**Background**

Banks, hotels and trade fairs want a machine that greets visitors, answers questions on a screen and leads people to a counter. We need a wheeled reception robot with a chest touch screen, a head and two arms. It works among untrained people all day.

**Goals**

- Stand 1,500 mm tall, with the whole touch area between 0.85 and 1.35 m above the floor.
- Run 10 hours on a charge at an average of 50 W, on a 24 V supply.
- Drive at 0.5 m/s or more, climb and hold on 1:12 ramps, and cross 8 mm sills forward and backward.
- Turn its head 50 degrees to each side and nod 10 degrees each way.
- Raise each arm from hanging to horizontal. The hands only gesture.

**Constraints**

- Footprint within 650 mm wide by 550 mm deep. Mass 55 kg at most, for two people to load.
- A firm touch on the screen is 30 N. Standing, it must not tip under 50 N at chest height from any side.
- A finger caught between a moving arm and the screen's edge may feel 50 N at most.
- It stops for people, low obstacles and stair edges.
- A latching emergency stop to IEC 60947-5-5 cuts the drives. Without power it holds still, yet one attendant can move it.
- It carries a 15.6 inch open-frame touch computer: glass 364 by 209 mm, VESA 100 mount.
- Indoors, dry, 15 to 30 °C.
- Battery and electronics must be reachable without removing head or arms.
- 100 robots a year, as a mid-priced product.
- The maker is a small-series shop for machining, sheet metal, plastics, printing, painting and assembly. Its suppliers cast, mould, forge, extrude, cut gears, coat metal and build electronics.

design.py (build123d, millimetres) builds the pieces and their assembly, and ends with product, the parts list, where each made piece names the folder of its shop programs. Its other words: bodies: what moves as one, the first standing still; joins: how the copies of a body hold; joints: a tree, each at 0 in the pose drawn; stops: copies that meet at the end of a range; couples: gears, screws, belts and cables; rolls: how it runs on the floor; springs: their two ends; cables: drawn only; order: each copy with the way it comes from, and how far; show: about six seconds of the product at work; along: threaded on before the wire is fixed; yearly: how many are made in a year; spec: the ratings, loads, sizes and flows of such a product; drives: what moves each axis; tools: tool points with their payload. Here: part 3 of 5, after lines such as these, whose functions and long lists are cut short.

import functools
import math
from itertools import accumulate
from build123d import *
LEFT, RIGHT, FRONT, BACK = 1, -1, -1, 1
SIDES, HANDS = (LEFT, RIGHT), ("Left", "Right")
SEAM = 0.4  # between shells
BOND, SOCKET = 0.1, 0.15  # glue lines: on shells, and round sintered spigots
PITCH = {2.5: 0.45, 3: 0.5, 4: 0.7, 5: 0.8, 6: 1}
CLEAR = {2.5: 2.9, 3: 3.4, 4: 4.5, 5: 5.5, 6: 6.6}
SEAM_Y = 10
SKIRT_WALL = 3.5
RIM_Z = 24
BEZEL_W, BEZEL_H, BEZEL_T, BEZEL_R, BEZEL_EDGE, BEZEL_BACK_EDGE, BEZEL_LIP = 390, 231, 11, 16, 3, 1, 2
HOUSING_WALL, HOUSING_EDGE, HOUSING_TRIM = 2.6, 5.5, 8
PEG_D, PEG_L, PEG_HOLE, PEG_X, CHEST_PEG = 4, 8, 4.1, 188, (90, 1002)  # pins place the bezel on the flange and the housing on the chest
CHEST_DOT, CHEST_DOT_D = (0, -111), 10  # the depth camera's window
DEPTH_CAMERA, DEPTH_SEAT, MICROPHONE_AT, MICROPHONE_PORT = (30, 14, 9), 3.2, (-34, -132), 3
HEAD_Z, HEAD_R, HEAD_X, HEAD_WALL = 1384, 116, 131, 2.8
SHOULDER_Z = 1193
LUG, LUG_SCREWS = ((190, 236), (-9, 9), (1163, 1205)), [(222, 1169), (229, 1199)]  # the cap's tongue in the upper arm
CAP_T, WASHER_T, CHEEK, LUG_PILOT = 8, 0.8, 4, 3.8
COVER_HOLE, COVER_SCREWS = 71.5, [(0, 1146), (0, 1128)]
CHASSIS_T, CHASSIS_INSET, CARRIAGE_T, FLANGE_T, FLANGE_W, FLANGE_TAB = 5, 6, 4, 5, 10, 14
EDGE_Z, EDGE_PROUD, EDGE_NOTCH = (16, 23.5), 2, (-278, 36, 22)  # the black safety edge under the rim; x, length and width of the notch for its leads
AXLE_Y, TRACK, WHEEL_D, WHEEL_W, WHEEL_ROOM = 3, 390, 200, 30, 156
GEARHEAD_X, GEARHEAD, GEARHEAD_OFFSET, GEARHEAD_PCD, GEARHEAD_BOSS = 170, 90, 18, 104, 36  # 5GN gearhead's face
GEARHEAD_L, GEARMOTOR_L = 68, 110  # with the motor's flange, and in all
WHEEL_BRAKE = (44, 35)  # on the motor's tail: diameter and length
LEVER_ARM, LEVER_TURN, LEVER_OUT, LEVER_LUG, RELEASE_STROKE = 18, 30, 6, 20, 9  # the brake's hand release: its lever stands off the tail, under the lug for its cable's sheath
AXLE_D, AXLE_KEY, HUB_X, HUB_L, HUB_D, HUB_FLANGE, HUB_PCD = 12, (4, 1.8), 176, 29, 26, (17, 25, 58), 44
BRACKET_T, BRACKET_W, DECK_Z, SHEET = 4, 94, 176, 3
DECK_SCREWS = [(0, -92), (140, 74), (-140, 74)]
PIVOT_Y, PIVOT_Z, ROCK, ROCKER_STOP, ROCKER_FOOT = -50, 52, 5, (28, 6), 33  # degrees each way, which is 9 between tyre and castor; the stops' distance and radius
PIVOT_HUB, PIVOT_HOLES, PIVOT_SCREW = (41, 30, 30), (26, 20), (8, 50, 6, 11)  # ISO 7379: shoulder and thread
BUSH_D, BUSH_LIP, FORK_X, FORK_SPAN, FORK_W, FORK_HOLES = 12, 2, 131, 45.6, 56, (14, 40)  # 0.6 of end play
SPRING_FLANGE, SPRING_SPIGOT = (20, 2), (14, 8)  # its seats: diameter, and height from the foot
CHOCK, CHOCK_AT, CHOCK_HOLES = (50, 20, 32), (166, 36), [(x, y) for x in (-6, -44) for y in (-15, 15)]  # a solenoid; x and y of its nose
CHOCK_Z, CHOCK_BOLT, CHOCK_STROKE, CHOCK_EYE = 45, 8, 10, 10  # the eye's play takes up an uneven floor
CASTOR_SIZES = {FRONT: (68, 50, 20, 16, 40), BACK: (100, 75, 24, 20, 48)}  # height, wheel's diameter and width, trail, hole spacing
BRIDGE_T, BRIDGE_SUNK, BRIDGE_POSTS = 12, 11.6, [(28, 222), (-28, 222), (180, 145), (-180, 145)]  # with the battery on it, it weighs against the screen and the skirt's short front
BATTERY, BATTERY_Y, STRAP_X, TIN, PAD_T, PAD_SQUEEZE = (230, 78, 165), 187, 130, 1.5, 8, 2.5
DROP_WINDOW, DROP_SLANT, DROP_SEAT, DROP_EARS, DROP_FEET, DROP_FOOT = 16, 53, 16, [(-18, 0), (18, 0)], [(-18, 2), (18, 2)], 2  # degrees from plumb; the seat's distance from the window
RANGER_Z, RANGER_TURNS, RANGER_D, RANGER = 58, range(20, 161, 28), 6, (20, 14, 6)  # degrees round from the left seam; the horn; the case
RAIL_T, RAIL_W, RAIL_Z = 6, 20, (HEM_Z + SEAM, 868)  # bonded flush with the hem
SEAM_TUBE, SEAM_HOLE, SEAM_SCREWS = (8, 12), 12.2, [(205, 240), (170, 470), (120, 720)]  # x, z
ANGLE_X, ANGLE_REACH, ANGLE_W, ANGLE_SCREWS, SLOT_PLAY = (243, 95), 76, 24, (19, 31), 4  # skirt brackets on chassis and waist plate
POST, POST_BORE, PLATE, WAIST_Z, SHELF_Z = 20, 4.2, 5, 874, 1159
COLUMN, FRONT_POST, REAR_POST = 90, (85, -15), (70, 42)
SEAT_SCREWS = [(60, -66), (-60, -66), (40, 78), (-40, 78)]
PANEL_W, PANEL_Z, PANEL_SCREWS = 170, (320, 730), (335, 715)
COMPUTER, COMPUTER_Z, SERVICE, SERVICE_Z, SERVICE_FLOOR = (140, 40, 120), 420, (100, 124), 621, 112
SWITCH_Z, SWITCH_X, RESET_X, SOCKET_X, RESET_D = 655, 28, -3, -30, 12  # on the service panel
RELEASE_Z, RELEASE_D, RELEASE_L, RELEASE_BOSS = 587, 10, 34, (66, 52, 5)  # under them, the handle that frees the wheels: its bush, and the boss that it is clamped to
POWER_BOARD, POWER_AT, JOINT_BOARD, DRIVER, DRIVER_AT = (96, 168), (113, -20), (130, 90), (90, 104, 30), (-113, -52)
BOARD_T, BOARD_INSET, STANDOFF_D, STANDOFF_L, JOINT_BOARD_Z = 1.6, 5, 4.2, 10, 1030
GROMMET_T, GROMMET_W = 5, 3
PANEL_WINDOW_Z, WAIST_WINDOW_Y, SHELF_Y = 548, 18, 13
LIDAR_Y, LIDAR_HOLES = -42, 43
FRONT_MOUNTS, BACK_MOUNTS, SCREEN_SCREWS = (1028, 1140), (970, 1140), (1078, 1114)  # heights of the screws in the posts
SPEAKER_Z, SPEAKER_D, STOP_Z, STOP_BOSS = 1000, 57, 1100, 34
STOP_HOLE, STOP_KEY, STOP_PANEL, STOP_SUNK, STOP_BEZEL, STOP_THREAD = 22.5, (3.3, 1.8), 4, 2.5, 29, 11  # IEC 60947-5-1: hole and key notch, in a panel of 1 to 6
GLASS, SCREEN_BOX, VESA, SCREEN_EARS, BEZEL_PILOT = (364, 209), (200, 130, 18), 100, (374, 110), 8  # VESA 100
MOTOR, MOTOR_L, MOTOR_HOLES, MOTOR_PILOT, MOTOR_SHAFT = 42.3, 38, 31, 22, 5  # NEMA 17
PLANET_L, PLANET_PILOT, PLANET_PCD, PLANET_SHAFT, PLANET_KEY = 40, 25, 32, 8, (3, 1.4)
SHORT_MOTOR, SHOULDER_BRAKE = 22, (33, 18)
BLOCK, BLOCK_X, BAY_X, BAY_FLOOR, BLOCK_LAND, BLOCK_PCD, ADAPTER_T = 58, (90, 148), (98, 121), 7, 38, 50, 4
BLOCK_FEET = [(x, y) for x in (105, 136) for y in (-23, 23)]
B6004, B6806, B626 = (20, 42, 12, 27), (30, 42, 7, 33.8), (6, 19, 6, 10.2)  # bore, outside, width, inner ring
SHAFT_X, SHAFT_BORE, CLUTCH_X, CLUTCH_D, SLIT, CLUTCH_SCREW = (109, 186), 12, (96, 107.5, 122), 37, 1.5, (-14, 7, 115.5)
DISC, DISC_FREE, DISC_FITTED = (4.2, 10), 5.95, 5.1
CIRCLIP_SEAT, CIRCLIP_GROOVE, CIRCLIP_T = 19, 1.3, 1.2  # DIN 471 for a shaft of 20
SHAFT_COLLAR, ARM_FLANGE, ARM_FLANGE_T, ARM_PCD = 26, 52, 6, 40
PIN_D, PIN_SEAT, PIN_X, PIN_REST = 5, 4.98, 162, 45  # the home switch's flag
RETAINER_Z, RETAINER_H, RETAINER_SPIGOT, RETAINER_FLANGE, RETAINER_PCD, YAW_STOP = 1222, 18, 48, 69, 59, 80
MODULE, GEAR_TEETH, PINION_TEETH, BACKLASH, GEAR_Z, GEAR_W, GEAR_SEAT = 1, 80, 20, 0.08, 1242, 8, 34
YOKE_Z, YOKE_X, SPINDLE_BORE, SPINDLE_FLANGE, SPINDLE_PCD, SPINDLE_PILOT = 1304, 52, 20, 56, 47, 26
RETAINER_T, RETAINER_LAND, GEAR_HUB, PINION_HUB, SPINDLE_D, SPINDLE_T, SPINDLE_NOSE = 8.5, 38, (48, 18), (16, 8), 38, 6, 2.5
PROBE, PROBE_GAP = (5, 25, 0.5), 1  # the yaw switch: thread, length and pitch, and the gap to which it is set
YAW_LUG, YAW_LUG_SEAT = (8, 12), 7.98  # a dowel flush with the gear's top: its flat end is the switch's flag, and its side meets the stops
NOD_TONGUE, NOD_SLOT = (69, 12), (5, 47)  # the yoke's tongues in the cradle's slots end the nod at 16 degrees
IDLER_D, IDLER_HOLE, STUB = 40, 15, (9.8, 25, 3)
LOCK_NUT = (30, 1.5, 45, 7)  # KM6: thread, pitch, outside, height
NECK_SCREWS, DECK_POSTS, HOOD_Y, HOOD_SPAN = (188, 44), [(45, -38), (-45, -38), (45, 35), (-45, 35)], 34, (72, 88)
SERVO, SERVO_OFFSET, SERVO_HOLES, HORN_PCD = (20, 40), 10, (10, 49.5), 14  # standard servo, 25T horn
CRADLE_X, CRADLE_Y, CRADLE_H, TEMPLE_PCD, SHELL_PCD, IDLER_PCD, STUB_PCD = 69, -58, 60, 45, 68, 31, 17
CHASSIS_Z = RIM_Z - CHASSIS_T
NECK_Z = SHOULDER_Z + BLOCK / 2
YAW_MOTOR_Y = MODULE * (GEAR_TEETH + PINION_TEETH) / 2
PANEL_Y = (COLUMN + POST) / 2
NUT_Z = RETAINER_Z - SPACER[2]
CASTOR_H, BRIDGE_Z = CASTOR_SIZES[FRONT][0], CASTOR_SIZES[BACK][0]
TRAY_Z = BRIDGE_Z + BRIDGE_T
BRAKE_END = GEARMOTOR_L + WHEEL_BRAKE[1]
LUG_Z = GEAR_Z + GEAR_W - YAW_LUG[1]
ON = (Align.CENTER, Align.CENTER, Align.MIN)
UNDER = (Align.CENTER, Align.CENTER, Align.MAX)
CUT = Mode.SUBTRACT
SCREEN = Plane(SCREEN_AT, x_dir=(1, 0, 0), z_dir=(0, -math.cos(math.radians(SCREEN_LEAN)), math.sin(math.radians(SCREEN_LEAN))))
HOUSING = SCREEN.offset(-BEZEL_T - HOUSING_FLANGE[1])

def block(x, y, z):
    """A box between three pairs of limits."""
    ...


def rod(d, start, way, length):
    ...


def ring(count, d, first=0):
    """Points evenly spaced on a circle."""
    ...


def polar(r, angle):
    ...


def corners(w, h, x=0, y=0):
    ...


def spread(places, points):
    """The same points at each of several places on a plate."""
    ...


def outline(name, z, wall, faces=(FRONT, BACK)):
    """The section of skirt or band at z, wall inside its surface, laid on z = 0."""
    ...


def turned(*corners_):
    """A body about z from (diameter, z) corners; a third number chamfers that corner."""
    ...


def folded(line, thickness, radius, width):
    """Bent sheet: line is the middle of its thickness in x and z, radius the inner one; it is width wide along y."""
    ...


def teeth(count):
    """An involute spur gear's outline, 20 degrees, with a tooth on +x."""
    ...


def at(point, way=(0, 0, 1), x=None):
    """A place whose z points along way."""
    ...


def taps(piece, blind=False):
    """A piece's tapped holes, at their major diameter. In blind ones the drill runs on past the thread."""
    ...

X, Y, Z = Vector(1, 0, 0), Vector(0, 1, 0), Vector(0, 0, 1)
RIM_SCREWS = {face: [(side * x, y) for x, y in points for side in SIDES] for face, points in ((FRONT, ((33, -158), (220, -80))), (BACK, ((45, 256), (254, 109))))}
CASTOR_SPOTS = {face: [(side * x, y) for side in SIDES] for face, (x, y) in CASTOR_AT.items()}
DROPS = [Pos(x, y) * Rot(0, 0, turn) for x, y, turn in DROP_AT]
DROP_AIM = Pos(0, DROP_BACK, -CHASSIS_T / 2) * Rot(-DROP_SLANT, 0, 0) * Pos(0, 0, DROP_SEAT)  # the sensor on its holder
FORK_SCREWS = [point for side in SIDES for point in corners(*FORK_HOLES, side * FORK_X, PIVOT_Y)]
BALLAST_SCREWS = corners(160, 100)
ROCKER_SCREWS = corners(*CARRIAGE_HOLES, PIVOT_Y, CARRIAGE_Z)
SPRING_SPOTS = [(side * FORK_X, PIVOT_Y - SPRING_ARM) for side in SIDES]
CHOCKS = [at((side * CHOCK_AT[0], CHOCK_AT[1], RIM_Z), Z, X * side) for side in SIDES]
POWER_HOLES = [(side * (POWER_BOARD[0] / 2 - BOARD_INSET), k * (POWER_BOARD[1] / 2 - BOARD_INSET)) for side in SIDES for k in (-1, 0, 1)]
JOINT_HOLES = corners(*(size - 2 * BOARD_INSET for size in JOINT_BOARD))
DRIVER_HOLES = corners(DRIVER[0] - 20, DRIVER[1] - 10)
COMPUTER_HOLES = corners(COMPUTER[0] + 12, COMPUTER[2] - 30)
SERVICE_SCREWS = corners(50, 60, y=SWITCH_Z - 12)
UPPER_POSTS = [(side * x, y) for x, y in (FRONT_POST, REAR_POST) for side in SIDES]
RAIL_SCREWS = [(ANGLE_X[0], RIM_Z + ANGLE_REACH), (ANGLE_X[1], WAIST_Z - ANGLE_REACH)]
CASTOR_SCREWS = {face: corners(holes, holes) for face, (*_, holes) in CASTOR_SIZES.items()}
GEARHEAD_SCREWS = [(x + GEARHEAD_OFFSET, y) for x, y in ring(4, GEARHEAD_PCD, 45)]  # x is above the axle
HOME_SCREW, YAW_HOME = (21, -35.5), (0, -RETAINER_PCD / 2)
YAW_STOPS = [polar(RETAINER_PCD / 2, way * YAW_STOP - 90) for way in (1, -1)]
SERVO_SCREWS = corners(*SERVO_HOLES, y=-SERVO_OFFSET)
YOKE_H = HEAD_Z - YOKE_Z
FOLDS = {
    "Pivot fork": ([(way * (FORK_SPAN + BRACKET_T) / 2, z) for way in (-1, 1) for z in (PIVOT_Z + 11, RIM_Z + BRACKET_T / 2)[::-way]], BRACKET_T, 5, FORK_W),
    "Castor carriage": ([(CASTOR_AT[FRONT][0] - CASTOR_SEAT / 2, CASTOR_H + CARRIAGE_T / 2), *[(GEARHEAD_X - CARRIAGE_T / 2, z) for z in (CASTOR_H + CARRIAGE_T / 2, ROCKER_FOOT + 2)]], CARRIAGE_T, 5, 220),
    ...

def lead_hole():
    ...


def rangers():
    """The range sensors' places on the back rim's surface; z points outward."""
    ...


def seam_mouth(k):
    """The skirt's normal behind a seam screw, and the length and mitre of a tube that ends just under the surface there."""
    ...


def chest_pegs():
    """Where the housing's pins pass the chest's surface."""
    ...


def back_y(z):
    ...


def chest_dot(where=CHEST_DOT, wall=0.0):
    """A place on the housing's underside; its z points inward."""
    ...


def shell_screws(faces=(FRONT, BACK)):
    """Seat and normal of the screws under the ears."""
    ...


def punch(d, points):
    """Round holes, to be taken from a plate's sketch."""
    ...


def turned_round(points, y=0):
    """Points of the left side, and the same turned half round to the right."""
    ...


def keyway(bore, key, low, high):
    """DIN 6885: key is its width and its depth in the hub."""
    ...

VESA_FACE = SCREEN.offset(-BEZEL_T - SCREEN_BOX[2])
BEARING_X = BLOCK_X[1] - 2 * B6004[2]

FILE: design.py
def make_yaw_gear():
    hub, top = GEAR_HUB
    with BuildPart() as part:
        extrude(teeth(GEAR_TEETH), amount=GEAR_W, dir=Z)
        Cylinder(hub / 2, top, align=ON)
        add(turned((0, 0), (GEAR_SEAT, 0), (GEAR_SEAT, top - 0.5), (GEAR_SEAT + 1, top), (0, top)), mode=CUT)
        add(Pos(*YAW_HOME) * turned((0, 0), (YAW_LUG_SEAT + 1, 0), (YAW_LUG_SEAT, 0.5), (YAW_LUG_SEAT, GEAR_W), (0, GEAR_W)), mode=CUT)
        add(taps("Yaw gear"), mode=CUT)
    return part.part


def make_yaw_pinion():
    (hub, length), top = PINION_HUB, GEAR_W + 1
    with BuildPart() as part:
        extrude(teeth(PINION_TEETH), amount=top, dir=Z)
        Cylinder(hub / 2, length, align=UNDER)
        add(turned((0, -length), (MOTOR_SHAFT + 0.8, -length), (MOTOR_SHAFT, 0.4 - length), (MOTOR_SHAFT, top), (0, top)), mode=CUT)
        add(taps("Yaw pinion"), mode=CUT)
    return part.part


def make_yoke():
    tip, low, high = -NOD_TONGUE[0], YOKE_H - NOD_TONGUE[1] / 2, YOKE_H + NOD_TONGUE[1] / 2
    with BuildPart() as part:
        add(folded(*FOLDS["Yoke"]))
        with BuildSketch(Plane.YZ) as side:
            Polygon((-40, -20), (40, -20), (40, 22), (22, YOKE_H + 23), (-22, YOKE_H + 23), (-26, high), (tip, high), (tip, low), (-28, low), (-40, 22), align=None)
            fillet(side.vertices(), 5)
        extrude(amount=YOKE_X + 1, both=True, mode=Mode.INTERSECT)
        with BuildSketch(Plane.YZ.offset(YOKE_X)):
            with Locations((0, YOKE_H - SERVO_OFFSET)):
                RectangleRounded(SERVO[0] + 0.6, SERVO[1] + 0.6, 0.5)
        extrude(amount=-SHEET, mode=CUT)
        with BuildSketch():
            Circle(SPINDLE_PILOT / 2 + 0.1)
            add(punch(CLEAR[4], ring(4, SPINDLE_PCD, 45)))
            add(punch(CLEAR[3], ring(2, 2 * HOOD_Y, 90)))
        extrude(amount=SHEET, dir=Z, mode=CUT)
        add([rod(IDLER_HOLE, (-YOKE_X, 0, YOKE_H), X, SHEET), *taps("Yoke")], mode=CUT)
    return part.part


def make_idler_housing():
    _, bore, wide, _ = B626
    with BuildPart() as part:
        add(turned((bore, 0, 0.5), (IDLER_D, 0, 0.5), (IDLER_D, wide + 2, 0.5), (IDLER_HOLE, wide + 2), (IDLER_HOLE, wide), (bore, wide)))
        add([rod(CLEAR[3], (x, y, 0), Z, 10) for x, y in ring(3, IDLER_PCD, 90)], mode=CUT)
    return part.part


STUB_L = CRADLE_X + SHEET - YOKE_X


def make_idler_axle():
    (d, _, wide, _), (shank, flange, thick) = B626, STUB
    with BuildPart() as part:
        add(turned((0, 0), (d, 0, 0.5), (d, wide), (shank, wide, 0.3), (shank, STUB_L), (flange, STUB_L, 0.3), (flange, STUB_L + thick, 0.5), (0, STUB_L + thick)))
        add([rod(CLEAR[3], (x, y, STUB_L), Z, thick) for x, y in ring(2, STUB_PCD, 90)], mode=CUT)
    return part.part


def make_cradle():
    x = CRADLE_X + SHEET
    with BuildPart() as part:
        add(folded(*FOLDS["Cradle"]), rotation=(90, 0, 0))
        with BuildSketch(Plane.XZ.offset(-CRADLE_Y)):
            with Locations(*[(side * (YOKE_X - SHEET / 2), 0) for side in SIDES]):
                RectangleRounded(*NOD_SLOT, 0.5)
        extrude(amount=SHEET, mode=CUT)
        add(rod(STUB[0] + 0.2, (-x, 0, 0), X, SHEET), mode=CUT)
        add([rod(CLEAR[3], (x, y, z), -X, SHEET) for y, z in ring(4, HORN_PCD, 45)], mode=CUT)
        add([rod(d, (u, CRADLE_Y, 0), -Y, SHEET) for u, d in ((-14, CLEAR[3]), (0, 12), (14, CLEAR[3]))], mode=CUT)
        add(taps("Cradle"), mode=CUT)
    return part.part


# ---------------------------------------------------------------- bought parts


def unit(solids, holes=()):
    with BuildPart() as part:
        add(list(solids))
        if holes:
            add(list(holes), mode=CUT)
    return part.part


def tube(bore, d, low, high):
    return turned((bore, low), (d, low), (d, high), (bore, high))


def square(size, corner, low, high, x=0):
    with BuildPart() as part:
        with BuildSketch(Plane((x, 0, low))):
            RectangleRounded(*(size if isinstance(size, tuple) else (size, size)), corner)
        extrude(amount=high - low)
    return part.part


@functools.cache
def screw(name):
    """A standard screw by its name, with its socket."""
    kind, (d, length) = name.split()[0], map(float, name.split()[-1].lstrip("M").split("x"))
    head, high = {"ISO4762": ({2.5: 4.5, 3: 5.5, 4: 7, 5: 8.5, 6: 10}.get(d), d), "ISO7380": (1.9 * d, 0.55 * d), "TAPPING": (1.9 * d, 0.83 * d), "ISO10642": (2.24 * d, 0), "ISO7050": (5.5, 0), "ISO4026": (d, 0)}[kind]
    tip = [(0, -length), (0.2 * d, -length), (d, 0.8 * d - length)] if kind in ("TAPPING", "ISO7050") else [(0, -length), (d, -length, 0.12 * d)]
    top = [(d, 0), (head, 0), (head, high, 0.3 if kind == "ISO4762" else 0.7 * high)] if high else [(d, (d - head) / 2), (head, 0)][: 1 + (head > d)]
    with BuildPart() as part:
        add(turned(*tip, *top, (0, high)))
        with BuildSketch(Plane.XY.offset(high)):
            RegularPolygon(d * (0.4 if kind == "ISO4762" else 0.28), 6, major_radius=False)
        extrude(amount=-0.4 * d, mode=CUT)
    return part.part


def dowel(d, length):
    return turned((0, 0), (d, 0, 0.4), (d, length, 0.4), (0, length))


def inner_ring(size):
    return turned((size[0], 0, 0.3), (size[3], 0), (size[3], size[2]), (size[0], size[2], 0.3))


def outer_ring(size):
    bore, d, wide, inner = size
    land = d - (inner - bore)
    return turned((inner + 0.2, 0.3), (land, 0.3), (land, 0), (d, 0, 0.3), (d, wide, 0.3), (land, wide), (land, wide - 0.3), (inner + 0.2, wide - 0.3))


def lock_nut():
    d, _, outside, high = LOCK_NUT
    slots = [Rot(0, 0, turn) * block((outside / 2 - 2, outside), (-2.5, 2.5), (-high, 0)) for turn in (45, 135, 225, 315)]
    return unit([turned((d, -high), (outside, -high, 0.5), (outside, -2), (37, 0), (d, 0))], slots)

def gearmotor():
    tail = [tube(0, GEARHEAD - 2, -GEARMOTOR_L, -GEARHEAD_L), tube(0, WHEEL_BRAKE[0], -BRAKE_END, -GEARHEAD_L), block((LEVER_LUG - 3, LEVER_LUG), (0, LEVER_ARM + 4), (-BRAKE_END - LEVER_OUT - 4, 4 - BRAKE_END))]
    release = [tube(0, 8.1, -BRAKE_END, 4 - BRAKE_END), tube(0, 20.1, 3.95 - BRAKE_END, 8.05 - BRAKE_END), rod(4, (0, LEVER_ARM, -BRAKE_END - LEVER_OUT), X, LEVER_LUG)]
    return unit([square(GEARHEAD, 6, -GEARHEAD_L, 0, GEARHEAD_OFFSET), *[Pos(GEARHEAD_OFFSET, 0) * solid for solid in tail], tube(0, GEARHEAD_BOSS, 0, 3)],
                [tube(0, AXLE_D + 0.05, -30, 3), tube(0, 20.1, -20.05, -9.95), *[Pos(GEARHEAD_OFFSET, 0) * solid for solid in release], *[rod(6.5, (x, y, 0), -Z, GEARHEAD_L) for x, y in GEARHEAD_SCREWS]])


def brake_lever():
    """About the middle of the brake's tail. Its cam lifts the armature, and the brake's springs turn it back."""
    return unit([tube(0, 8, -LEVER_OUT, 4), tube(0, 20, 4, 8), Pos(0, LEVER_ARM / 2 - 1) * square((10, LEVER_ARM + 10), 4, -LEVER_OUT - 1.5, 1.5 - LEVER_OUT)])


def release_bush():
    """Behind its thread, one stem pulls both cables."""
    return unit([turned((0, -RELEASE_L), (RELEASE_D - 1.2, -RELEASE_L), (RELEASE_D - 1.2, -14), (RELEASE_D, -14), (RELEASE_D, 0), (16, 0), (16, 3, 0.5), (0, 3))],
                [tube(0, 5.1, -10, 3), tube(0, 7.1, -14 - RELEASE_STROKE, -10)])


def release_handle():
    with BuildPart() as part:
        add(rod(12, (-30, 0, 30), X, 60))
        fillet(part.edges().filter_by(GeomType.CIRCLE), 3)
        add([tube(0, 5, -10 - RELEASE_STROKE, 30), tube(0, 7, -14 - RELEASE_STROKE, -10 - RELEASE_STROKE)])
    return part.part


CHOCK_AXIS = at((0, 0, CHOCK_Z - RIM_Z), X)


def chock():
    """About the foot of its nose. A spring drives the bolt out, and the coil draws it in."""
    length, wide, _ = CHOCK
    return unit([Pos(-length / 2, 0) * case(size) for size in (CHOCK, (length, wide + 20, 2))],
                [CHOCK_AXIS * tube(0, CHOCK_BOLT + 0.1, -16, 0), CHOCK_AXIS * tube(0, 11.1, -30 - CHOCK_STROKE, -16), *[rod(CLEAR[3], (x, y, 0), Z, 2) for x, y in CHOCK_HOLES]])


def chock_bolt():
    tip = GEARHEAD_X + BRACKET_T + 1 - CHOCK_AT[0]
    return unit([CHOCK_AXIS * turned((0, -30), (11, -30), (11, -16), (CHOCK_BOLT, -16), (CHOCK_BOLT, tip, 1), (0, tip))])


def gearmotor_shaft():
    return unit([turned((0, -29), (AXLE_D - 0.02, -29), (AXLE_D - 0.02, 32, 0.5), (0, 32)), tube(0, 20, -20, -10), block((0, AXLE_D / 2 + 1.5), (-1.99, 1.99), (7, 30))])


def wheel():
    """About the middle of its tyre; its web lies against the hub's flange."""
    half, web, rim = WHEEL_W / 2, HUB_X + HUB_FLANGE[1] - TRACK / 2, WHEEL_D - 50
    with BuildPart() as part:
        add(turned((HUB_D + 0.2, web, 0.5), (rim - 8, web), (rim, -half), (WHEEL_D, -half), (WHEEL_D, half), (rim, half), (rim - 8, web + 6), (HUB_D + 0.2, web + 6)))
        fillet(part.edges().filter_by(GeomType.CIRCLE).group_by(SortBy.RADIUS)[-1], 12)
        add([rod(d, (x, y, web), Z, 6) for d, points in ((CLEAR[5], ring(4, HUB_PCD, 45)), (28, ring(6, 102))) for x, y in points], mode=CUT)
    return part.part


def castor_plate(face):
    holes = CASTOR_SIZES[face][-1]
    return unit([square(holes + 12, 5, -2.5, 0), tube(0, holes - 4, -7, -2.5), tube(0, 10, -11.1, -7), tube(0, 16, -13, -11.1)], [rod(CLEAR[5], (x, y, 0), -Z, 3) for x, y in CASTOR_SCREWS[face]])


def castor_axle(face):
    high, d, _, trail, _ = CASTOR_SIZES[face]
    return at((0, trail, d / 2 - high), X)


def castor_fork(face):
    (_, _, wide, _, crown), (_, trail, axle) = CASTOR_SIZES[face], castor_axle(face).position
    with BuildPart() as part:
        add(tube(10.1, crown, -11.05, -7.05))
        with BuildSketch(Plane.YZ.offset(wide / 2 + 0.2), Plane.YZ.offset(-wide / 2 - 2.7)):
            Polygon((6 - crown / 2, -9), (trail - 7, axle - 6), (trail + 7, axle - 6), (crown / 2 - 6, -9), align=None)
        extrude(amount=2.5, dir=X)
        add(rod(6, (-wide / 2 - 4, trail, axle), X, wide + 8))
    return part.part


def castor_wheel(face):
    _, d, wide, *_ = CASTOR_SIZES[face]
    return turned((6.1, -wide / 2), (d, -wide / 2, 3), (d, wide / 2, 3), (6.1, wide / 2))


def guide_bush():
    return turned((PIVOT_SCREW[0], -14, 0.4), (BUSH_D, -14, 0.4), (BUSH_D, 0), (16, 0), (16, BUSH_LIP, 0.4), (PIVOT_SCREW[0], BUSH_LIP, 0.4))


def pivot_screw():
    """About the end of its shoulder."""
    d, length, size, tip = PIVOT_SCREW
    with BuildPart() as part:
        add(turned((0, -tip), (size, -tip, 0.7), (size, 0), (d - 0.03, 0), (d - 0.03, length), (13, length), (13, length + 5.5, 0.5), (0, length + 5.5)))
        with BuildSketch(Plane.XY.offset(length + 5.5)):
            RegularPolygon(2, 6, major_radius=False)
        extrude(amount=-3.3, mode=CUT)
    return part.part


def safety_edge(face):
    with BuildPart() as part:
        with BuildSketch():
            add(outline("skirt", RIM_Z, -EDGE_PROUD, [face]))
            add(outline("skirt", RIM_Z, CHASSIS_INSET - BOND), mode=CUT)
            with Locations((0, SEAM_Y)):
                Rectangle(800, 2 * SEAM, mode=CUT)
        extrude(amount=EDGE_Z[1] - EDGE_Z[0], dir=Z)
    return part.part


def circlip():
    with BuildPart() as part:
        with BuildSketch():
            with Locations((0.5, 0)):
                Circle(CIRCLIP_SEAT / 2 + 2.1)
            with Locations((-CIRCLIP_SEAT / 2 - 1, 0)):
                RectangleRounded(6, 10, 2)
                Rectangle(8, 1.5, mode=CUT)
            Circle(CIRCLIP_SEAT / 2, mode=CUT)
            add(punch(2, [(-CIRCLIP_SEAT / 2 - 2, way * 2.8) for way in (1, -1)]), mode=CUT)
        extrude(amount=-CIRCLIP_T)
    return part.part


def case(size):
    return block((-size[0] / 2, size[0] / 2), (-size[1] / 2, size[1] / 2), (0, size[2]))


def wheel_driver():
    fins = [block((x - 1.5, x + 1.5), (-40, 40), (DRIVER[2] - 5, DRIVER[2])) for x in range(-36, 37, 8)]
    return unit([case((*DRIVER[:2], 3)), case((DRIVER[0], DRIVER[1] - 24, DRIVER[2]))], fins + [rod(CLEAR[3], (x, y, 0), Z, 3) for x, y in DRIVER_HOLES])


def computer():
    w, deep, h = COMPUTER
    fins = [block((x - 2, x + 2), (-h, h), (deep - 7, deep)) for x in range(-60, 61, 8)]
    return unit([case((w + 24, h, 3)), case((w, h, deep))], fins + [rod(CLEAR[3], (x, y, 0), Z, 3) for x, y in COMPUTER_HOLES])


def drop_sensor():
    return unit([case((44, 12, 2)), case((26, 16, 16)), tube(0, 14, -3, 0)], [rod(CLEAR[3], (x, y, 0), Z, 2) for x, y in DROP_EARS])


RANGER_BACK = SKIRT_WALL + 0.7 + RANGER[2]


def range_sensor():
    """About the mouth of its horn."""
    return unit([Pos(0, 0, -RANGER_BACK) * case(RANGER), turned((0, -RANGER_BACK), (RANGER_D - 2 * BOND, -RANGER_BACK), (RANGER_D - 2 * BOND, 0, 0.3), (4, 0), (1, -3), (0, -3))])


def depth_camera():
    return unit([Pos(0, 0, DEPTH_SEAT) * case(DEPTH_CAMERA), turned((0, 0), (CHEST_DOT_D - 0.3, 0, 0.3), (CHEST_DOT_D - 0.3, DEPTH_SEAT), (0, DEPTH_SEAT))])


def lidar():
    return unit([square(56, 8, 0, 23), turned((0, 23), (52, 23), (50, 41, 2), (0, 41))], taps("Lidar"))


def slot_nut():
    """Its sprung ball presses on the slot's floor, so that it stays where it is set."""
    with BuildPart() as part:
        with BuildSketch(Plane.YZ.offset(-10)):
            half = [(2.9, -0.8), (2.9, -1.8), (5.2, -1.8), (5.2, -3.3), (3.5, -5)]
            Polygon(*half[::-1], *[(-y, z) for y, z in half], align=None)
        extrude(amount=15, dir=X)
        with Locations((-6.5, 0, -4.6)):
            Sphere(1.5)
        add(taps("Slot nut"), mode=CUT)
    return part.part


def screen():
    ears = [block((math.copysign(170, x), x + math.copysign(3, x)), (y - 6, y + 6), (-BEZEL_T, -BEZEL_T - 1)) for x, y in corners(*SCREEN_EARS)]
    return unit([square(GLASS, 2, -BEZEL_T, -BEZEL_LIP - 0.2), Pos(0, 0, -BEZEL_T - SCREEN_BOX[2]) * case(SCREEN_BOX), *ears],
                [*taps("Screen"), *[rod(3.2, (x, y, -BEZEL_T), -Z, 1) for x, y in corners(*SCREEN_EARS)]])


def rocker_switch():
    return unit([case((21, 15, 2)), case((16.6, 10, 4.5)), Pos(0, 0, -11) * case((19, 12.7, 11)), Pos(0, 0, -17) * case((7.8, 4.8, 6))])


def nut(d, flats, high, collar=0):
    """collar: the height of a nylon insert."""
    with BuildPart() as part:
        with BuildSketch():
            RegularPolygon(flats / 2, 6, major_radius=False)
            Circle(d / 2, mode=CUT)
        extrude(amount=high)
        if collar:
            add(turned((d, high), (0.94 * flats, high), (0.8 * flats, high + collar), (d, high + collar)))
    return part.part


def charging_socket():
    return turned((0, -13), (6.5, -13), (6.5, -8), (8, -8), (8, 0), (10, 0), (10, 2), (5.6, 2), (5.6, -7), (0, -7))


def stop_button():
    """Its lug lies in the panel's key notch."""
    body = turned((0, -38), (19, -38), (19, -STOP_THREAD), (22, -STOP_THREAD), (22, 0), (STOP_BEZEL, 0), (STOP_BEZEL, 5, 1), (18, 5), (18, 12), (38, 12), (38, 21, 4), (0, 22))
    return unit([body, keyway(22, (3, 1.7), -2, 0)])


def reset_button():
    return turned((0, -18), (9, -18), (9, -11), (RESET_D, -11), (RESET_D, 0), (15, 0), (15, 1.5, 0.5), (9, 1.5), (9, 4, 0.5), (0, 4))


def speaker():
    return turned((0, -22), (32, -22), (32, -12), (SPEAKER_D - 6, -3), (SPEAKER_D, -3), (SPEAKER_D, 0), (SPEAKER_D - 8, 0), (18, -7), (0, -5))


def lead_outlet():
    """A rubber boot through the skirt, in which the service lead's plug is parked."""
    with BuildPart() as part:
        with BuildSketch(Plane.XZ):
            Polygon((-28, 0.6), (12, 0.6), (10, 6), (-22, 26), (-28, 24), align=None)
        extrude(amount=8, both=True)
        add(turned((0, -7.5), (9, -7.5), (11, -SKIRT_WALL - 0.4), (9, -SKIRT_WALL - 0.4), (9, 1), (0, 1)))
    return part.part


def shoulder_motor():
    (d, length), tail = SHOULDER_BRAKE, -PLANET_L - SHORT_MOTOR
    return unit([tube(0, d, tail - length, tail), square(MOTOR, 6, tail, -PLANET_L + 8), tube(0, 42, 8 - PLANET_L, 0), tube(0, PLANET_PILOT, 0, 2)],
                [tube(0, PLANET_SHAFT + 0.05, -20, 2), tube(0, 14.1, -14.05, -5.95), *taps("Shoulder motor")])


def shoulder_output():
    return unit([turned((0, -19), (PLANET_SHAFT - 0.02, -19), (PLANET_SHAFT - 0.02, 26, 0.5), (0, 26)), tube(0, 14, -14, -6), block((0, PLANET_SHAFT / 2 + 1.2), (-1.49, 1.49), (11, 25))])


def yaw_motor():
    return unit([square(MOTOR, 6, -MOTOR_L, 0), tube(0, MOTOR_PILOT, 0, 2)], [tube(0, 5.06, -36, 2), tube(0, 22.2, -28.05, -9.95), *taps("Yaw motor")])


def yaw_rotor():
    return unit([turned((0, -35), (4.99, -35), (4.99, 24, 0.4), (0, 24)), tube(0, 22, -28, -10)], [block((2, 3), (-3, 3), (8, 25))])


def servo():
    """About its shaft, on the face under its ears."""
    return unit([Pos(0, -SERVO_OFFSET, -28) * case((*SERVO, 40)), Pos(0, -SERVO_OFFSET, 0) * case((18, 56, 3))],
                [tube(0, 6.06, 0, 12), tube(0, 12.1, 3.95, 8.05), *[rod(CLEAR[3], (x, y, 0), Z, 3) for x, y in SERVO_SCREWS]])


def servo_horn():
    top = CRADLE_X - YOKE_X
    return unit([tube(0, 6, 1, top - 3), tube(0, 12, 4, 8), tube(0, 20, top - 3, top)], taps("Servo horn"))


def home_switch():
    """About its screw; it senses upward, near its end on +x."""
    return unit([block((-4.5, 18.5), (-4, 4), (0, 4)), block((5, 18.5), (-4, 4), (0, 7.4))], [rod(3.2, (0, 0, 0), Z, 4)])


def camera():
    return unit([square(38, 3, 0, 24), turned((0, 24), (14, 24), (14, 40), (17, 40), (17, 46), (0, 46))], taps("Camera"))

# ---------------------------------------------------------------- where each copy lies; the left side comes first

HERE = Location()
SHOULDERS = [Pos(0, 0, SHOULDER_Z) * Rot(0, 0, turn) for turn in (0, 180)]
CASTORS = {face: [Pos(x, y, CASTOR_SIZES[face][0]) for x, y in spots] for face, spots in CASTOR_SPOTS.items()}
CASTOR_NAMES = {FRONT: "Castor", BACK: "Rear castor"}
PIVOTS = [Pos(side * FORK_X, PIVOT_Y, PIVOT_Z) for side in SIDES]
RELEASE = at((0, SERVICE_FLOOR, RELEASE_Z), Y, X)
HEAD = Pos(0, 0, HEAD_Z)
PANEL = at((0, PANEL_Y, 0), Y, -X)
CARRIER = at((0, FRONT_POST[1] + POST / 2, JOINT_BOARD_Z), Y, -X)
POWER = Pos(*POWER_AT, DECK_Z)
PINION = Pos(0, YAW_MOTOR_Y, GEAR_Z - 1) * Rot(0, 0, 180 / PINION_TEETH)
PITCH_DRIVE, PITCH_IDLER = (at((side * YOKE_X, 0, HEAD_Z), X * side, Y * side) for side in SIDES)
WAIST_TOP, NECK_TOP = WAIST_Z + PLATE, NECK_Z + PLATE
FLIP = Rot(180, 0, 0)


def on(place, points, z=0.0, flip=False):
    """Copies at points of a place's xy plane, z above it."""
    return [place * Pos(x, y, z) * (FLIP if flip else HERE) for x, y in points]


def on_axle(x, points=((0, 0),)):
    return [copy for side in SIDES for copy in on(at((side * x, AXLE_Y, WHEEL_D / 2), X * side, Z), points)]


def on_rocker(x, points=((PIVOT_Y, PIVOT_Z),)):
    """Copies that point outward on each side, at (y, z)."""
    return [at((side * x, y, z), X * side, Y) for side in SIDES for y, z in points]


def on_shoulder(x, points=((0, 0),), flip=False):
    """Copies along each shoulder's axis, at (y, z) from it."""
    return [at((side * x, y, SHOULDER_Z + z), X * (-side if flip else side), Y * side) for side in SIDES for y, z in points]


def in_slots(post_at, way, heights):
    """Places on a face of the left and the right post."""
    return [at((side * (post_at[0] + way.X * POST / 2), post_at[1] + way.Y * POST / 2, z), (side * way.X, way.Y, 0), Z) for side in SIDES for z in heights]


def lifted(places, z):
    return [place * Pos(0, 0, z) for place in places]


SLOTS = {
    "Panel screw": in_slots((COLUMN / 2, COLUMN / 2), Y, PANEL_SCREWS),
    "Carrier screw": in_slots(FRONT_POST, Y, (JOINT_BOARD_Z - 35, JOINT_BOARD_Z + 35)),
    "Chest screw": in_slots(FRONT_POST, -Y, FRONT_MOUNTS),
    "Back screw": in_slots(REAR_POST, Y, BACK_MOUNTS),
    "Screen screw": in_slots(FRONT_POST, X, SCREEN_SCREWS),
}
ANGLES = [at((side * x, SEAM_Y, z), way, Y) for x, z, way in zip(ANGLE_X, (RIM_Z, WAIST_Z), (Z, -Z)) for side in SIDES]
SHAFTS = [place * Rot(0, 0, turn) for place, turn in zip(on_shoulder(0), (0, -2 * PIN_REST))]
SPRING_SEATS = on(HERE, SPRING_SPOTS, RIM_Z) + on(HERE, SPRING_SPOTS, CASTOR_H, True)
TUBES = ("Lower seam tube", "Middle seam tube", "Upper seam tube")

def places():
    lead, away = lead_hole()
    stop_y = back_y(STOP_Z) - STOP_SUNK
    return {
        "Chassis plate": [Pos(0, 0, CHASSIS_Z)],
        "Ballast plate": [Pos(0, 0, RIM_Z)],
        "Ballast screw": on(HERE, BALLAST_SCREWS, CHASSIS_Z, True),
        **{name: [Pos(0, 0, EDGE_Z[0])] for name in ("Front safety edge", "Rear safety edge")},
        "Pivot fork": [at((side * FORK_X, PIVOT_Y, 0), Z, X * side) for side in SIDES],
        "Pivot hub": PIVOTS,
        "Pivot hub screw": [copy for hub in PIVOTS for copy in on(hub, corners(*PIVOT_HOLES), CASTOR_H + CARRIAGE_T - PIVOT_Z - 0.02)],
        "Guide bush": [hub * at(X * way * PIVOT_HUB[0] / 2, X * way) for hub in PIVOTS for way in (1, -1)],
        "Pivot screw": on_rocker(FORK_X - FORK_SPAN / 2),
        "Pivot nut": [place * FLIP for place in on_rocker(FORK_X - FORK_SPAN / 2 - BRACKET_T)],
        "Motor bracket": [at((x, 0, 0), X, Y) for x in (GEARHEAD_X, -GEARHEAD_X - BRACKET_T)],
        "Rocker screw": on_rocker(GEARHEAD_X + BRACKET_T, ROCKER_SCREWS),
        "Bracket screw": on(HERE, FORK_SCREWS, CHASSIS_Z + 0.02, True),
        "Gearmotor": on_axle(GEARHEAD_X),
        "Gearmotor shaft": on_axle(GEARHEAD_X),
        "Brake lever": on_axle(GEARHEAD_X - BRAKE_END, [(GEARHEAD_OFFSET, 0)]),
        "Chock": CHOCKS,
        "Chock bolt": CHOCKS,
        "Chock screw": on(HERE, spread(CHOCKS, CHOCK_HOLES), RIM_Z + 2),
        "Gearmotor screw": [place * FLIP for place in on_axle(GEARHEAD_X - GEARHEAD_L, GEARHEAD_SCREWS)],
        "Gearmotor nut": on_axle(GEARHEAD_X + BRACKET_T, GEARHEAD_SCREWS),
        "Wheel hub": on_axle(HUB_X),
        "Hub set screw": [hub * at((AXLE_D / 2 + 1.5 + 6, 0, 9), X) for hub in on_axle(HUB_X)],
        "Wheel": on_axle(TRACK / 2),
        "Wheel screw": on_axle(HUB_X + HUB_FLANGE[1] + 6, ring(4, HUB_PCD, 45)),
        **{f"{hand} castor carriage": [Pos(0, PIVOT_Y)] for hand in HANDS},
        "Spring seat": SPRING_SEATS,
        "Spring seat screw": lifted(SPRING_SEATS, SPRING_SPIGOT[1]),
        "Rocker spring": on(HERE, SPRING_SPOTS, RIM_Z + SPRING_FLANGE[1]),
        "Castor bridge": [Pos(0, 0, BRIDGE_Z)],
        "Bridge post": on(HERE, BRIDGE_POSTS, RIM_Z),
        "Bridge post screw": on(HERE, BRIDGE_POSTS, CHASSIS_Z, True),
        "Bridge screw": on(HERE, BRIDGE_POSTS, TRAY_Z - 0.2),
        **{f"{name} {kind}": CASTORS[face] for face, name in CASTOR_NAMES.items() for kind in ("plate", "fork")},
        **{f"{name} wheel": [castor * castor_axle(face) for castor in CASTORS[face]] for face, name in CASTOR_NAMES.items()},
        **{f"{name} screw": [copy for castor in CASTORS[face] for copy in on(castor, CASTOR_SCREWS[face], -2.5, True)] for face, name in CASTOR_NAMES.items()},
        "Castor nut": [copy for castor in CASTORS[FRONT] for copy in on(castor, CASTOR_SCREWS[FRONT], CARRIAGE_T)],
        "Drop sensor holder": lifted(DROPS, RIM_Z),
        "Drop sensor": [holder * DROP_AIM for holder in lifted(DROPS, RIM_Z)],
        "Drop sensor screw": [copy for holder in lifted(DROPS, RIM_Z) for copy in on(holder * DROP_AIM, DROP_EARS, 2)],
        "Holder screw": on(HERE, spread(DROPS, DROP_FEET), RIM_Z + DROP_FOOT),
        "Range sensor": rangers(),
        "Battery tray": [Pos(0, BATTERY_Y, TRAY_Z) * Rot(0, 0, 90)],
        "Battery": [Pos(0, BATTERY_Y, TRAY_Z + TIN)],
        "Battery pad": [Pos(0, BATTERY_Y, TRAY_Z + TIN + BATTERY[2] - PAD_SQUEEZE)],
        "Battery strap": [Pos(0, BATTERY_Y, TRAY_Z + TIN)],
        "Strap screw": on(HERE, turned_round([(STRAP_X, 0)], BATTERY_Y), TRAY_Z + 2 * TIN),
        "Deck": [Pos(0, 0, DECK_Z)],
        "Deck grommet": [Pos(0, 0, DECK_Z + SHEET - GROMMET_T)],
        "Deck post": on(HERE, DECK_SCREWS, RIM_Z),
        "Deck screw": on(HERE, DECK_SCREWS, CHASSIS_Z, True) + on(HERE, DECK_SCREWS, DECK_Z + SHEET),
        "Standoff": on(POWER, POWER_HOLES) + on(CARRIER, JOINT_HOLES),
        "Power board": lifted([POWER], STANDOFF_L),
        "Joint board": lifted([CARRIER], STANDOFF_L),
        "Board screw": lifted(on(POWER, POWER_HOLES) + on(CARRIER, JOINT_HOLES), STANDOFF_L + BOARD_T),
        "Wheel driver": [Pos(*DRIVER_AT, DECK_Z + SHEET)],
        "Driver screw": on(Pos(*DRIVER_AT, DECK_Z + SHEET), DRIVER_HOLES, 3),
        "Lower post": on(HERE, corners(COLUMN, COLUMN), RIM_Z),
        "Lower post screw": on(HERE, corners(COLUMN, COLUMN), CHASSIS_Z, True) + on(HERE, corners(COLUMN, COLUMN), WAIST_TOP),
        "Upper post": on(HERE, UPPER_POSTS, WAIST_TOP),
        "Upper post screw": on(HERE, UPPER_POSTS, WAIST_Z, True) + on(HERE, UPPER_POSTS, SHELF_Z + PLATE),
        "Slot nut": [place for slot in SLOTS.values() for place in slot],
        **{name: lifted(slot, SHEET) for name, slot in SLOTS.items()},
        "Computer panel": [PANEL],
        "Panel grommet": on(PANEL, [(0, PANEL_WINDOW_Z)], (SHEET - GROMMET_T) / 2),
        "Computer": on(PANEL, [(0, COMPUTER_Z)], SHEET),
        "Computer screw": on(PANEL * Pos(0, COMPUTER_Z), COMPUTER_HOLES, SHEET + 3),
        "Service screw": on(PANEL, SERVICE_SCREWS, 0, True),
        "Main switch": [at((SWITCH_X, SERVICE_FLOOR, SWITCH_Z), Y, X)],
        "Charging socket": [at((SOCKET_X, SERVICE_FLOOR, SWITCH_Z), Y)],
        "Socket nut": [at((SOCKET_X, SERVICE_FLOOR - 2, SWITCH_Z), -Y)],
        "Reset button": [at((RESET_X, SERVICE_FLOOR, SWITCH_Z), Y)],
        "Reset nut": [at((RESET_X, SERVICE_FLOOR - 2, SWITCH_Z), -Y)],
        "Release bush": [RELEASE],
        "Release handle": [RELEASE],
        "Release nut": on(RELEASE, [(0, 0)], -RELEASE_BOSS[2], True),
        "Waist plate": [Pos(0, 0, WAIST_Z)],
        "Waist grommet": [Pos(0, WAIST_WINDOW_Y, WAIST_Z)],
        "Skirt bracket": ANGLES,
        "Skirt bracket screw": [copy for angle in ANGLES for copy in on(angle, [(x, 0) for x in ANGLE_SCREWS], SHEET)],
        "Lidar": [Pos(0, LIDAR_Y, WAIST_TOP)],
        "Lidar screw": on(HERE, corners(LIDAR_HOLES, LIDAR_HOLES, y=LIDAR_Y), WAIST_Z, True),
        "Band seat": [Pos(0, 0, WAIST_TOP)],
        "Seat screw": on(HERE, SEAT_SCREWS, WAIST_TOP + SHEET),
        "Board carrier": [CARRIER],
        "Rim flange front": [Pos(0, 0, RIM_Z)],
        "Rim flange back": [Pos(0, 0, RIM_Z)],
        "Rim screw": on(HERE, RIM_SCREWS[FRONT] + RIM_SCREWS[BACK], RIM_Z + FLANGE_T),
        "Front rail": [at((0, SEAM_Y, 0), -Y, X), at((0, SEAM_Y - RAIL_T, 0), Y, -X)],
        "Back rail": [at((0, SEAM_Y + RAIL_T, 0), -Y, X), at((0, SEAM_Y, 0), Y, -X)],
        "Rail insert": [at((side * x, SEAM_Y, z), Y) for side in SIDES for x, z in SEAM_SCREWS + RAIL_SCREWS],
        "Rail screw": [at((side * x, SEAM_Y + SHEET, z), Y) for side in SIDES for x, z in RAIL_SCREWS],
        "Seam screw": [at((side * x, SEAM_Y + RAIL_T, z), Y) for side in SIDES for x, z in SEAM_SCREWS],
        **{name: [at((side * x, SEAM_Y + RAIL_T, z), Y, (side * seam_mouth(k)[0].X, 0, seam_mouth(k)[0].Z)) for side in SIDES] for k, (name, (x, z)) in enumerate(zip(TUBES, SEAM_SCREWS))},
        "Lead outlet": [at(lead, away, Z - away * away.Z)],
        "Shoulder plate": [Pos(0, 0, SHELF_Z)],
        "Shelf grommet": [Pos(0, SHELF_Y, SHELF_Z)],
        "Shoulder block": SHOULDERS,
        "Block screw": on(HERE, turned_round(BLOCK_FEET), SHELF_Z, True),
        **{f"Shoulder bearing {kind}": [place * Pos(0, 0, z) for place in on_shoulder(BEARING_X) for z in (0, B6004[2])] for kind in ("outer", "inner")},
        "Bearing cap": [at((x, 0, SHOULDER_Z), X, Y) for x in (BLOCK_X[1], -BLOCK_X[1] - SHEET)],
        "Bearing cap screw": on_shoulder(BLOCK_X[1] + SHEET, ring(4, BLOCK_PCD)),
        "Shoulder switch": [place * Rot(0, 0, 90) for place in on_shoulder(BLOCK_X[1] + SHEET, [HOME_SCREW])],
        "Shoulder switch screw": on_shoulder(BLOCK_X[1] + SHEET + 4, [HOME_SCREW]),
        "Shoulder shaft": SHAFTS,
        "Shoulder flag pin": [shaft * at((*polar(7, PIN_REST - 90), PIN_X), (*polar(1, PIN_REST - 90), 0)) for shaft in SHAFTS],
        "Clutch hub": on_shoulder(0),
        **{name: [hub * at(CLUTCH_SCREW, Y) * Pos(0, 0, z) for hub in on_shoulder(0)] for name, z in (("Clutch washer", 0), ("Clutch spring", WASHER_T), ("Clutch screw", WASHER_T + DISC_FITTED))},
        "Shoulder circlip": on_shoulder(BEARING_X),
        "Shoulder motor": on_shoulder(BLOCK_X[0] - ADAPTER_T),
        "Shoulder motor shaft": on_shoulder(BLOCK_X[0] - ADAPTER_T),
        "Motor adapter": on_shoulder(BLOCK_X[0] - ADAPTER_T),
        "Gearhead screw": on_shoulder(BLOCK_X[0] + 2, ring(4, PLANET_PCD, 45)),
        "Adapter screw": on_shoulder(BLOCK_X[0] - ADAPTER_T, ring(4, BLOCK_PCD), True),
        "Neck plate": [Pos(0, 0, NECK_Z)],
        "Neck plate screw": on(HERE, corners(*NECK_SCREWS), NECK_TOP),
        "Neck retainer": [Pos(0, 0, RETAINER_Z)],
        "Retainer screw": on(HERE, ring(4, RETAINER_PCD, 45), NECK_TOP + RETAINER_T - 0.04),
        "Yaw stop": on(HERE, YAW_STOPS, NECK_TOP + RETAINER_T),
        **{f"Neck bearing {kind}": [Pos(0, 0, RETAINER_Z + z) for z in (0, RETAINER_H - B6806[2])] for kind in ("outer", "inner")},
        "Neck spindle": [Pos(0, 0, YOKE_Z)],
        "Neck spacer": [Pos(0, 0, z) for z in (RETAINER_Z + B6806[2], NUT_Z)],
        "Neck nut": [Pos(0, 0, NUT_Z)],
        "Yaw gear": [Pos(0, 0, GEAR_Z)],
        "Gear set screw": [at(way * (GEAR_SEAT / 2 + 5.98) + Z * (GEAR_Z + GEAR_W + 5), way) for way in (X, Y)],
        "Yaw lug": on(HERE, [YAW_HOME], LUG_Z),
        "Yaw motor": [Pos(0, YAW_MOTOR_Y, NECK_Z)],
        "Yaw rotor": lifted([PINION], NECK_Z - GEAR_Z + 1),
        "Yaw motor screw": on(HERE, corners(MOTOR_HOLES, MOTOR_HOLES, y=YAW_MOTOR_Y), NECK_TOP),
        "Yaw pinion": [PINION],
        "Pinion set screw": [PINION * at((7, 0, -4), X)],
        "Yaw switch": [Pos(*YAW_HOME, LUG_Z - PROBE_GAP)],
        "Yaw switch nut": on(HERE, [YAW_HOME], NECK_Z, True),
        "Neck deck screw": on(HERE, DECK_POSTS, NECK_Z, True),
        "Neck hood": [HEAD],
        "Yoke": [Pos(0, 0, YOKE_Z)],
        "Yoke screw": on(HERE, ring(4, SPINDLE_PCD, 45), YOKE_Z + SHEET),
        "Hood screw": on(HERE, ring(2, 2 * HOOD_Y, 90), YOKE_Z + SHEET),
        "Servo": [PITCH_DRIVE],
        "Servo horn": [PITCH_DRIVE],
        "Servo screw": on(PITCH_DRIVE, SERVO_SCREWS, 3),
        "Horn screw": on(PITCH_DRIVE, ring(4, HORN_PCD, 45), STUB_L),
        **{f"Idler {kind}": [PITCH_IDLER] for kind in ("housing", "bearing outer", "bearing inner", "axle")},
        "Idler screw": on(PITCH_IDLER, ring(3, IDLER_PCD, 90), B626[2] + 2),
        "Axle screw": on(PITCH_IDLER, ring(2, STUB_PCD, 90), STUB_L + 3),
        **{name: [HEAD] for name in ("Cradle", "Face shell", "Back shell", "Visor")},
        "Camera": [HEAD * at((0, CRADLE_Y - SHEET, 0), -Y, X)],
        "Camera screw": [HEAD * at((x, CRADLE_Y, 0), Y) for x in (-14, 14)],
        "Temple": [HEAD, HEAD * Rot(0, 0, 180)],
        "Temple screw": [copy for place in (PITCH_DRIVE, PITCH_IDLER) for copy in on(place, ring(4, TEMPLE_PCD, 45), STUB_L + 3)],
        "Visor ledge": [HEAD, HEAD * Rot(0, 180, 0)],
        "Depth camera": [chest_dot()],
        "Heat spreader": lifted([chest_dot()], DEPTH_SEAT + DEPTH_CAMERA[2] + BOND),
        "Microphone": lifted([chest_dot(MICROPHONE_AT, HOUSING_WALL)], BOND),
        "Shell screw": [HEAD * at(seat - way * 0.04, way) for seat, way in shell_screws()],
        "Ear": [HEAD, HEAD * Rot(0, 0, 180)],
        "Speaker": [at((0, back_y(SPEAKER_Z) - 9, SPEAKER_Z), Y)],
        "Stop button": [at((0, stop_y, STOP_Z), Y, Z)],
        "Button nut": [at((0, stop_y - STOP_PANEL, STOP_Z), -Y)],
        **{name: [HOUSING.location] for name in ("Screen housing", "Housing flange")},
        "Housing pin": [at(point - Y * PEG_L / 2, Y) for point in chest_pegs()] + on(HOUSING.location, turned_round([(PEG_X, 0)])),
        "Screen": [SCREEN.location],
        "Bezel": [SCREEN.location],
        "Bezel screw": on(SCREEN.location, corners(*SCREEN_EARS), -BEZEL_T - 1, True),
        "Left screen bracket": [VESA_FACE.location],
        "Right screen bracket": [VESA_FACE.location],
        "VESA screw": on(VESA_FACE.location, corners(VESA, VESA), -SHEET, True),
        "Cover screw": on_shoulder(BLOCK_X[1] + SHEET + 3, [(y, z - SHOULDER_Z) for y, z in COVER_SCREWS]),
        "Shoulder cap": [HERE, Rot(0, 0, 180)],
        "Flange washer": on_shoulder(SHAFT_X[1] + CAP_T, ring(4, ARM_PCD, 45)),
        "Flange screw": on_shoulder(SHAFT_X[1] + CAP_T + WASHER_T, ring(4, ARM_PCD, 45)),
        "Upper arm screw": [at((side * x, LUG[1][1] + SOCKET + CHEEK, z), Y) for side in SIDES for x, z in LUG_SCREWS],
    }


STEEL, ALU, SHEET_ALU = "mild steel S235", "aluminium 6061-T6", "aluminium 5052-H32"
WHITE, GREY, SMOKED, NATURAL, BLACK, ZINC, BARE = "#f1f1f3 paint", "#76787b paint", "#08080a plastic", "#e4e0d4 plastic", "black plastic", "zinc steel", "aluminium"
GEARMOTOR = "brushless gear motor 24 V 60 W 3000 rpm with Hall encoder, 5GN 50:1 gearbox and spring-applied brake of 0.1 N m with hand release lever"
SHOULDER_MOTOR = "NEMA 17 stepper motor 24 V 1 A 0.16 N m with 50:1 planetary gearbox and spring-applied brake of 0.06 N m"
YAW_MOTOR = "NEMA 17 stepper motor 24 V 1.7 A 0.4 N m"
PITCH_SERVO = "metal-geared servo 40 x 20, 7.4 V 3 A, 4.4 N m at stall, with position sensor and disc horn"
CASTOR = "swivel castor 50 mm, polyurethane, 40 kg"
REAR_CASTOR = "swivel castor 75 mm, polyurethane, 60 kg"
SOLENOID = "solenoid bolt 8 mm, stroke 10, sprung out, 24 V 3 W continuous, 1 kN across"
RELEASE_PULL = "T-handle pull control with return spring, M10 x 1 bush and twin Bowden cables"
NECK_BEARING = "sealed ball bearing 6806-2RS 30 x 42 x 7"
HOME_SWITCH = "inductive proximity sensor 8 x 23, range 2.5, 24 V 15 mA, NPN"
SAFETY_EDGE = "pressure-sensitive safety edge 8 x 7.5, EPDM, with end resistor, 5 V 1 mA, {} long"
SCREWS = {
    "ISO10642 M4x10": ["Bracket screw"],
    "ISO10642 M4x12": ["Pivot hub screw"],
    "ISO10642 M5x25": ["Bridge screw"],
    "ISO7380 M4x10": ["Rocker screw", "Rim screw", "VESA screw"],
    "ISO4762 M6x80": ["Gearmotor screw"],
    "ISO4762 M5x12": ["Wheel screw", "Rear castor screw", "Strap screw"],
    "ISO4762 M5x14": ["Castor screw"],
    "ISO4026 M4x6": ["Hub set screw"],
    "ISO4026 M5x6": ["Gear set screw"],
    "ISO4762 M5x8": ["Yaw stop"],
    "ISO4762 M4x12": ["Block screw", "Neck plate screw", "Seam screw", "Spring seat screw"],
    "ISO7380 M3x6": ["Holder screw", "Chock screw", "Board screw", "Driver screw", "Computer screw", "Servo screw", "Horn screw", "Axle screw", "Temple screw", "Cover screw"],
    "ISO7380 M4x8": ["Panel screw", "Carrier screw", "Chest screw", "Back screw", "Skirt bracket screw", "Rail screw", "Yoke screw", "Screen screw"],
    "ISO4762 M4x14": ["Flange screw"],
    "ISO4762 M4x25": ["Clutch screw"],
    "ISO7380 M5x16": ["Deck screw", "Bridge post screw", "Lower post screw", "Upper post screw", "Ballast screw"],
    "TAPPING 2.9x9.5": ["Service screw", "Hood screw", "Drop sensor screw"],
    "TAPPING 2.9x13": ["Neck deck screw"],
    "TAPPING 4.8x32": ["Upper arm screw"],
    "TAPPING 2.9x8": ["Bezel screw"],
    "ISO4762 M2.5x8": ["Lidar screw"],
    "ISO7380 M3x8": ["Seat screw", "Shoulder switch screw", "Camera screw"],
    "ISO7380 M3x10": ["Bearing cap screw", "Yaw motor screw"],
    "ISO4762 M3x10": ["Adapter screw"],
    "ISO4762 M3x12": ["Gearhead screw", "Idler screw"],
    "ISO10642 M3x12": ["Retainer screw"],
    "ISO4026 M3x5": ["Pinion set screw"],
}


def thread(male, start, way, size, length, pitch=None):
    return {"male": male, "d": size, "pitch": pitch or PITCH[size], "from": list(start), "to": list(Vector(start) + way * length)}


def made(material, finish):
    return {"material": material, "finish": finish}


def bought(name, finish=None, grams=None, **more):
    return {"bought": name, **({"finish": finish, "grams": grams} if finish else {}), **more}


PIECES = {
    "Chassis plate": made(STEEL, "black paint"),
    "Ballast plate": made(STEEL, ZINC),
    "Motor bracket": made(STEEL, ZINC),
    "Wheel hub": made(ALU, BARE),
    "Castor bridge": made(STEEL, ZINC),
    "Left castor carriage": made(STEEL, ZINC),
    "Right castor carriage": made(STEEL, ZINC),
    "Pivot fork": made(STEEL, ZINC),
    "Pivot hub": made(ALU, BARE),
    "Rocker spring": made("spring steel", "blackened steel"),
    "Spring seat": made(ALU, BARE),
    "Battery tray": made(STEEL, ZINC),
    "Battery strap": made(STEEL, ZINC),
    "Battery pad": made("foam", "black rubber"),
    "Deck grommet": made("rubber EPDM", "black rubber"),
    "Panel grommet": made("rubber EPDM", "black rubber"),
    "Waist grommet": made("rubber EPDM", "black rubber"),
    "Shelf grommet": made("rubber EPDM", "black rubber"),
    "Deck": made(SHEET_ALU, BARE),
    "Computer panel": made(SHEET_ALU, BARE),
    "Board carrier": made(SHEET_ALU, BARE),
    "Skirt bracket": made(SHEET_ALU, BARE),
    "Yoke": made(SHEET_ALU, BARE),
    "Cradle": made(SHEET_ALU, BARE),
    "Deck post": made("aluminium 6063-T6", BARE),
    "Bridge post": made("aluminium 6063-T6", BARE),
    "Lower post": made("aluminium 6063-T6", BARE),
    "Upper post": made("aluminium 6063-T6", BARE),
    "Waist plate": made(ALU, BARE),
    "Shoulder plate": made(ALU, BARE),
    "Neck plate": made(ALU, BARE),
    "Shoulder block": made(ALU, BARE),
    "Motor adapter": made(ALU, BARE),
    "Neck retainer": made(ALU, BARE),
    "Neck spindle": made(ALU, BARE),
    "Neck spacer": made(ALU, BARE),
    "Idler housing": made(ALU, BARE),
    "Bearing cap": made(STEEL, ZINC),
    "Shoulder shaft": made("steel C45", "blackened steel"),
    "Clutch hub": made("phosphor bronze", "bronze"),
    "Yaw gear": made("steel C45", "blackened steel"),
    "Yaw pinion": made("brass C360", "brass"),
    "Idler axle": made("stainless steel 303", "stainless steel"),
    "Left screen bracket": made(SHEET_ALU, BARE),
    "Right screen bracket": made(SHEET_ALU, BARE),
    "Heat spreader": made(SHEET_ALU, "black anodised aluminium"),
    "Power board": made("FR4", "green plastic"),
    "Joint board": made("FR4", "green plastic"),
    "Skirt front": made("ABS", WHITE),
    "Skirt back": made("ABS", WHITE),
    "Torso front": made("ABS", WHITE),
    "Torso back": made("ABS", WHITE),
    "Face shell": made("ABS", WHITE),
    "Back shell": made("ABS", WHITE),
    "Bezel": made("ABS", WHITE),
    "Screen housing": made("ABS", WHITE),
    "Housing flange": made("ABS", WHITE),
    "Rim front": made("ABS", GREY),
    "Rim back": made("ABS", GREY),
    "Rim flange front": made("ABS", NATURAL),
    "Rim flange back": made("ABS", NATURAL),
    "Front rail": made("ABS", NATURAL),
    "Back rail": made("ABS", NATURAL),
    **{name: made("ABS", NATURAL) for name in TUBES},
    "Band front": made("acrylic", SMOKED),
    "Band back": made("acrylic", SMOKED),
    "Visor": made("acrylic", SMOKED),
    "Band seat": made("PA12", "black paint"),
    "Drop sensor holder": made("PA12", NATURAL),
    "Lower chest mount": made("PA12", NATURAL),
    "Upper chest mount": made("PA12", NATURAL),
    "Speaker mount": made("PA12", NATURAL),
    "Button mount": made("PA12", NATURAL),
    "Temple": made("PA12", NATURAL),
    "Visor ledge": made("PA12", NATURAL),
    "Service panel": made("PA12", GREY),
    "Left side cover": made("PA12", GREY),
    "Right side cover": made("PA12", GREY),
    "Neck deck": made("PA12", "#9b9da1 paint"),
    "Collar": made("PA12", WHITE),
    "Neck hood": made("PA12", WHITE),
    "Shoulder cap": made("PA12", WHITE),
    "Ear": made("PA12", "#3b36a6 paint"),
    "Left upper arm": made("PA12", WHITE),
    "Left sleeve": made("PA12", WHITE),
    "Left elbow": made("PA12", GREY),
    "Left forearm": made("PA12", WHITE),
    "Left palm": made("PA12", GREY),
    "Left fingers": made("PA12", WHITE),
    "Left thumb": made("PA12", WHITE),
    "Right upper arm": made("PA12", WHITE),
    "Right sleeve": made("PA12", WHITE),
    "Right elbow": made("PA12", GREY),
    "Right forearm": made("PA12", WHITE),
    "Right palm": made("PA12", GREY),
    "Right fingers": made("PA12", WHITE),
    "Right thumb": made("PA12", WHITE),
    "Gearmotor": bought(GEARMOTOR, "dark grey paint", 2300),
    "Gearmotor shaft": bought(GEARMOTOR, "steel", 80),
    "Brake lever": bought(GEARMOTOR, ZINC, 20),
    "Release bush": bought(RELEASE_PULL, ZINC, 18, threads=[thread(True, (0, 0, 0), -Z, RELEASE_D, 14, 1)]),
    "Release handle": bought(RELEASE_PULL, BLACK, 20),
    "Release nut": bought("ISO4035 M10x1"),
    "Chock": bought(SOLENOID, ZINC, 110),
    "Chock bolt": bought(SOLENOID, "steel", 20),
    "Gearmotor nut": bought("ISO7040 M6"),
    "Castor nut": bought("ISO7040 M5"),
    "Pivot screw": bought("ISO7379 shoulder screw 8 x 50, M6", "blackened steel", 26, threads=[thread(True, (0, 0, 0), -Z, *PIVOT_SCREW[2:])]),
    "Pivot nut": bought("ISO7040 M6"),
    "Shoulder circlip": bought("circlip DIN 471 20 x 1.2", "blackened steel", 1.3, flexible=True),
    "Clutch washer": bought("ISO7089 M4"),
    "Clutch spring": bought(f"disc springs DIN 2093 10 x 4.2 x 0.6, a stack of seven in series, {DISC_FREE} free", "blackened steel", 2.1),
    "Flange washer": bought("ISO7089 M4"),
    "Wheel": bought("drive wheel 200 x 30, solid rubber tyre on an aluminium disc", "#222222 paint", 850),
    "Castor plate": bought(CASTOR, ZINC, 70),
    "Castor fork": bought(CASTOR, ZINC, 70),
    "Castor wheel": bought(CASTOR, "grey plastic", 45),
    "Rear castor plate": bought(REAR_CASTOR, ZINC, 100),
    "Rear castor fork": bought(REAR_CASTOR, ZINC, 120),
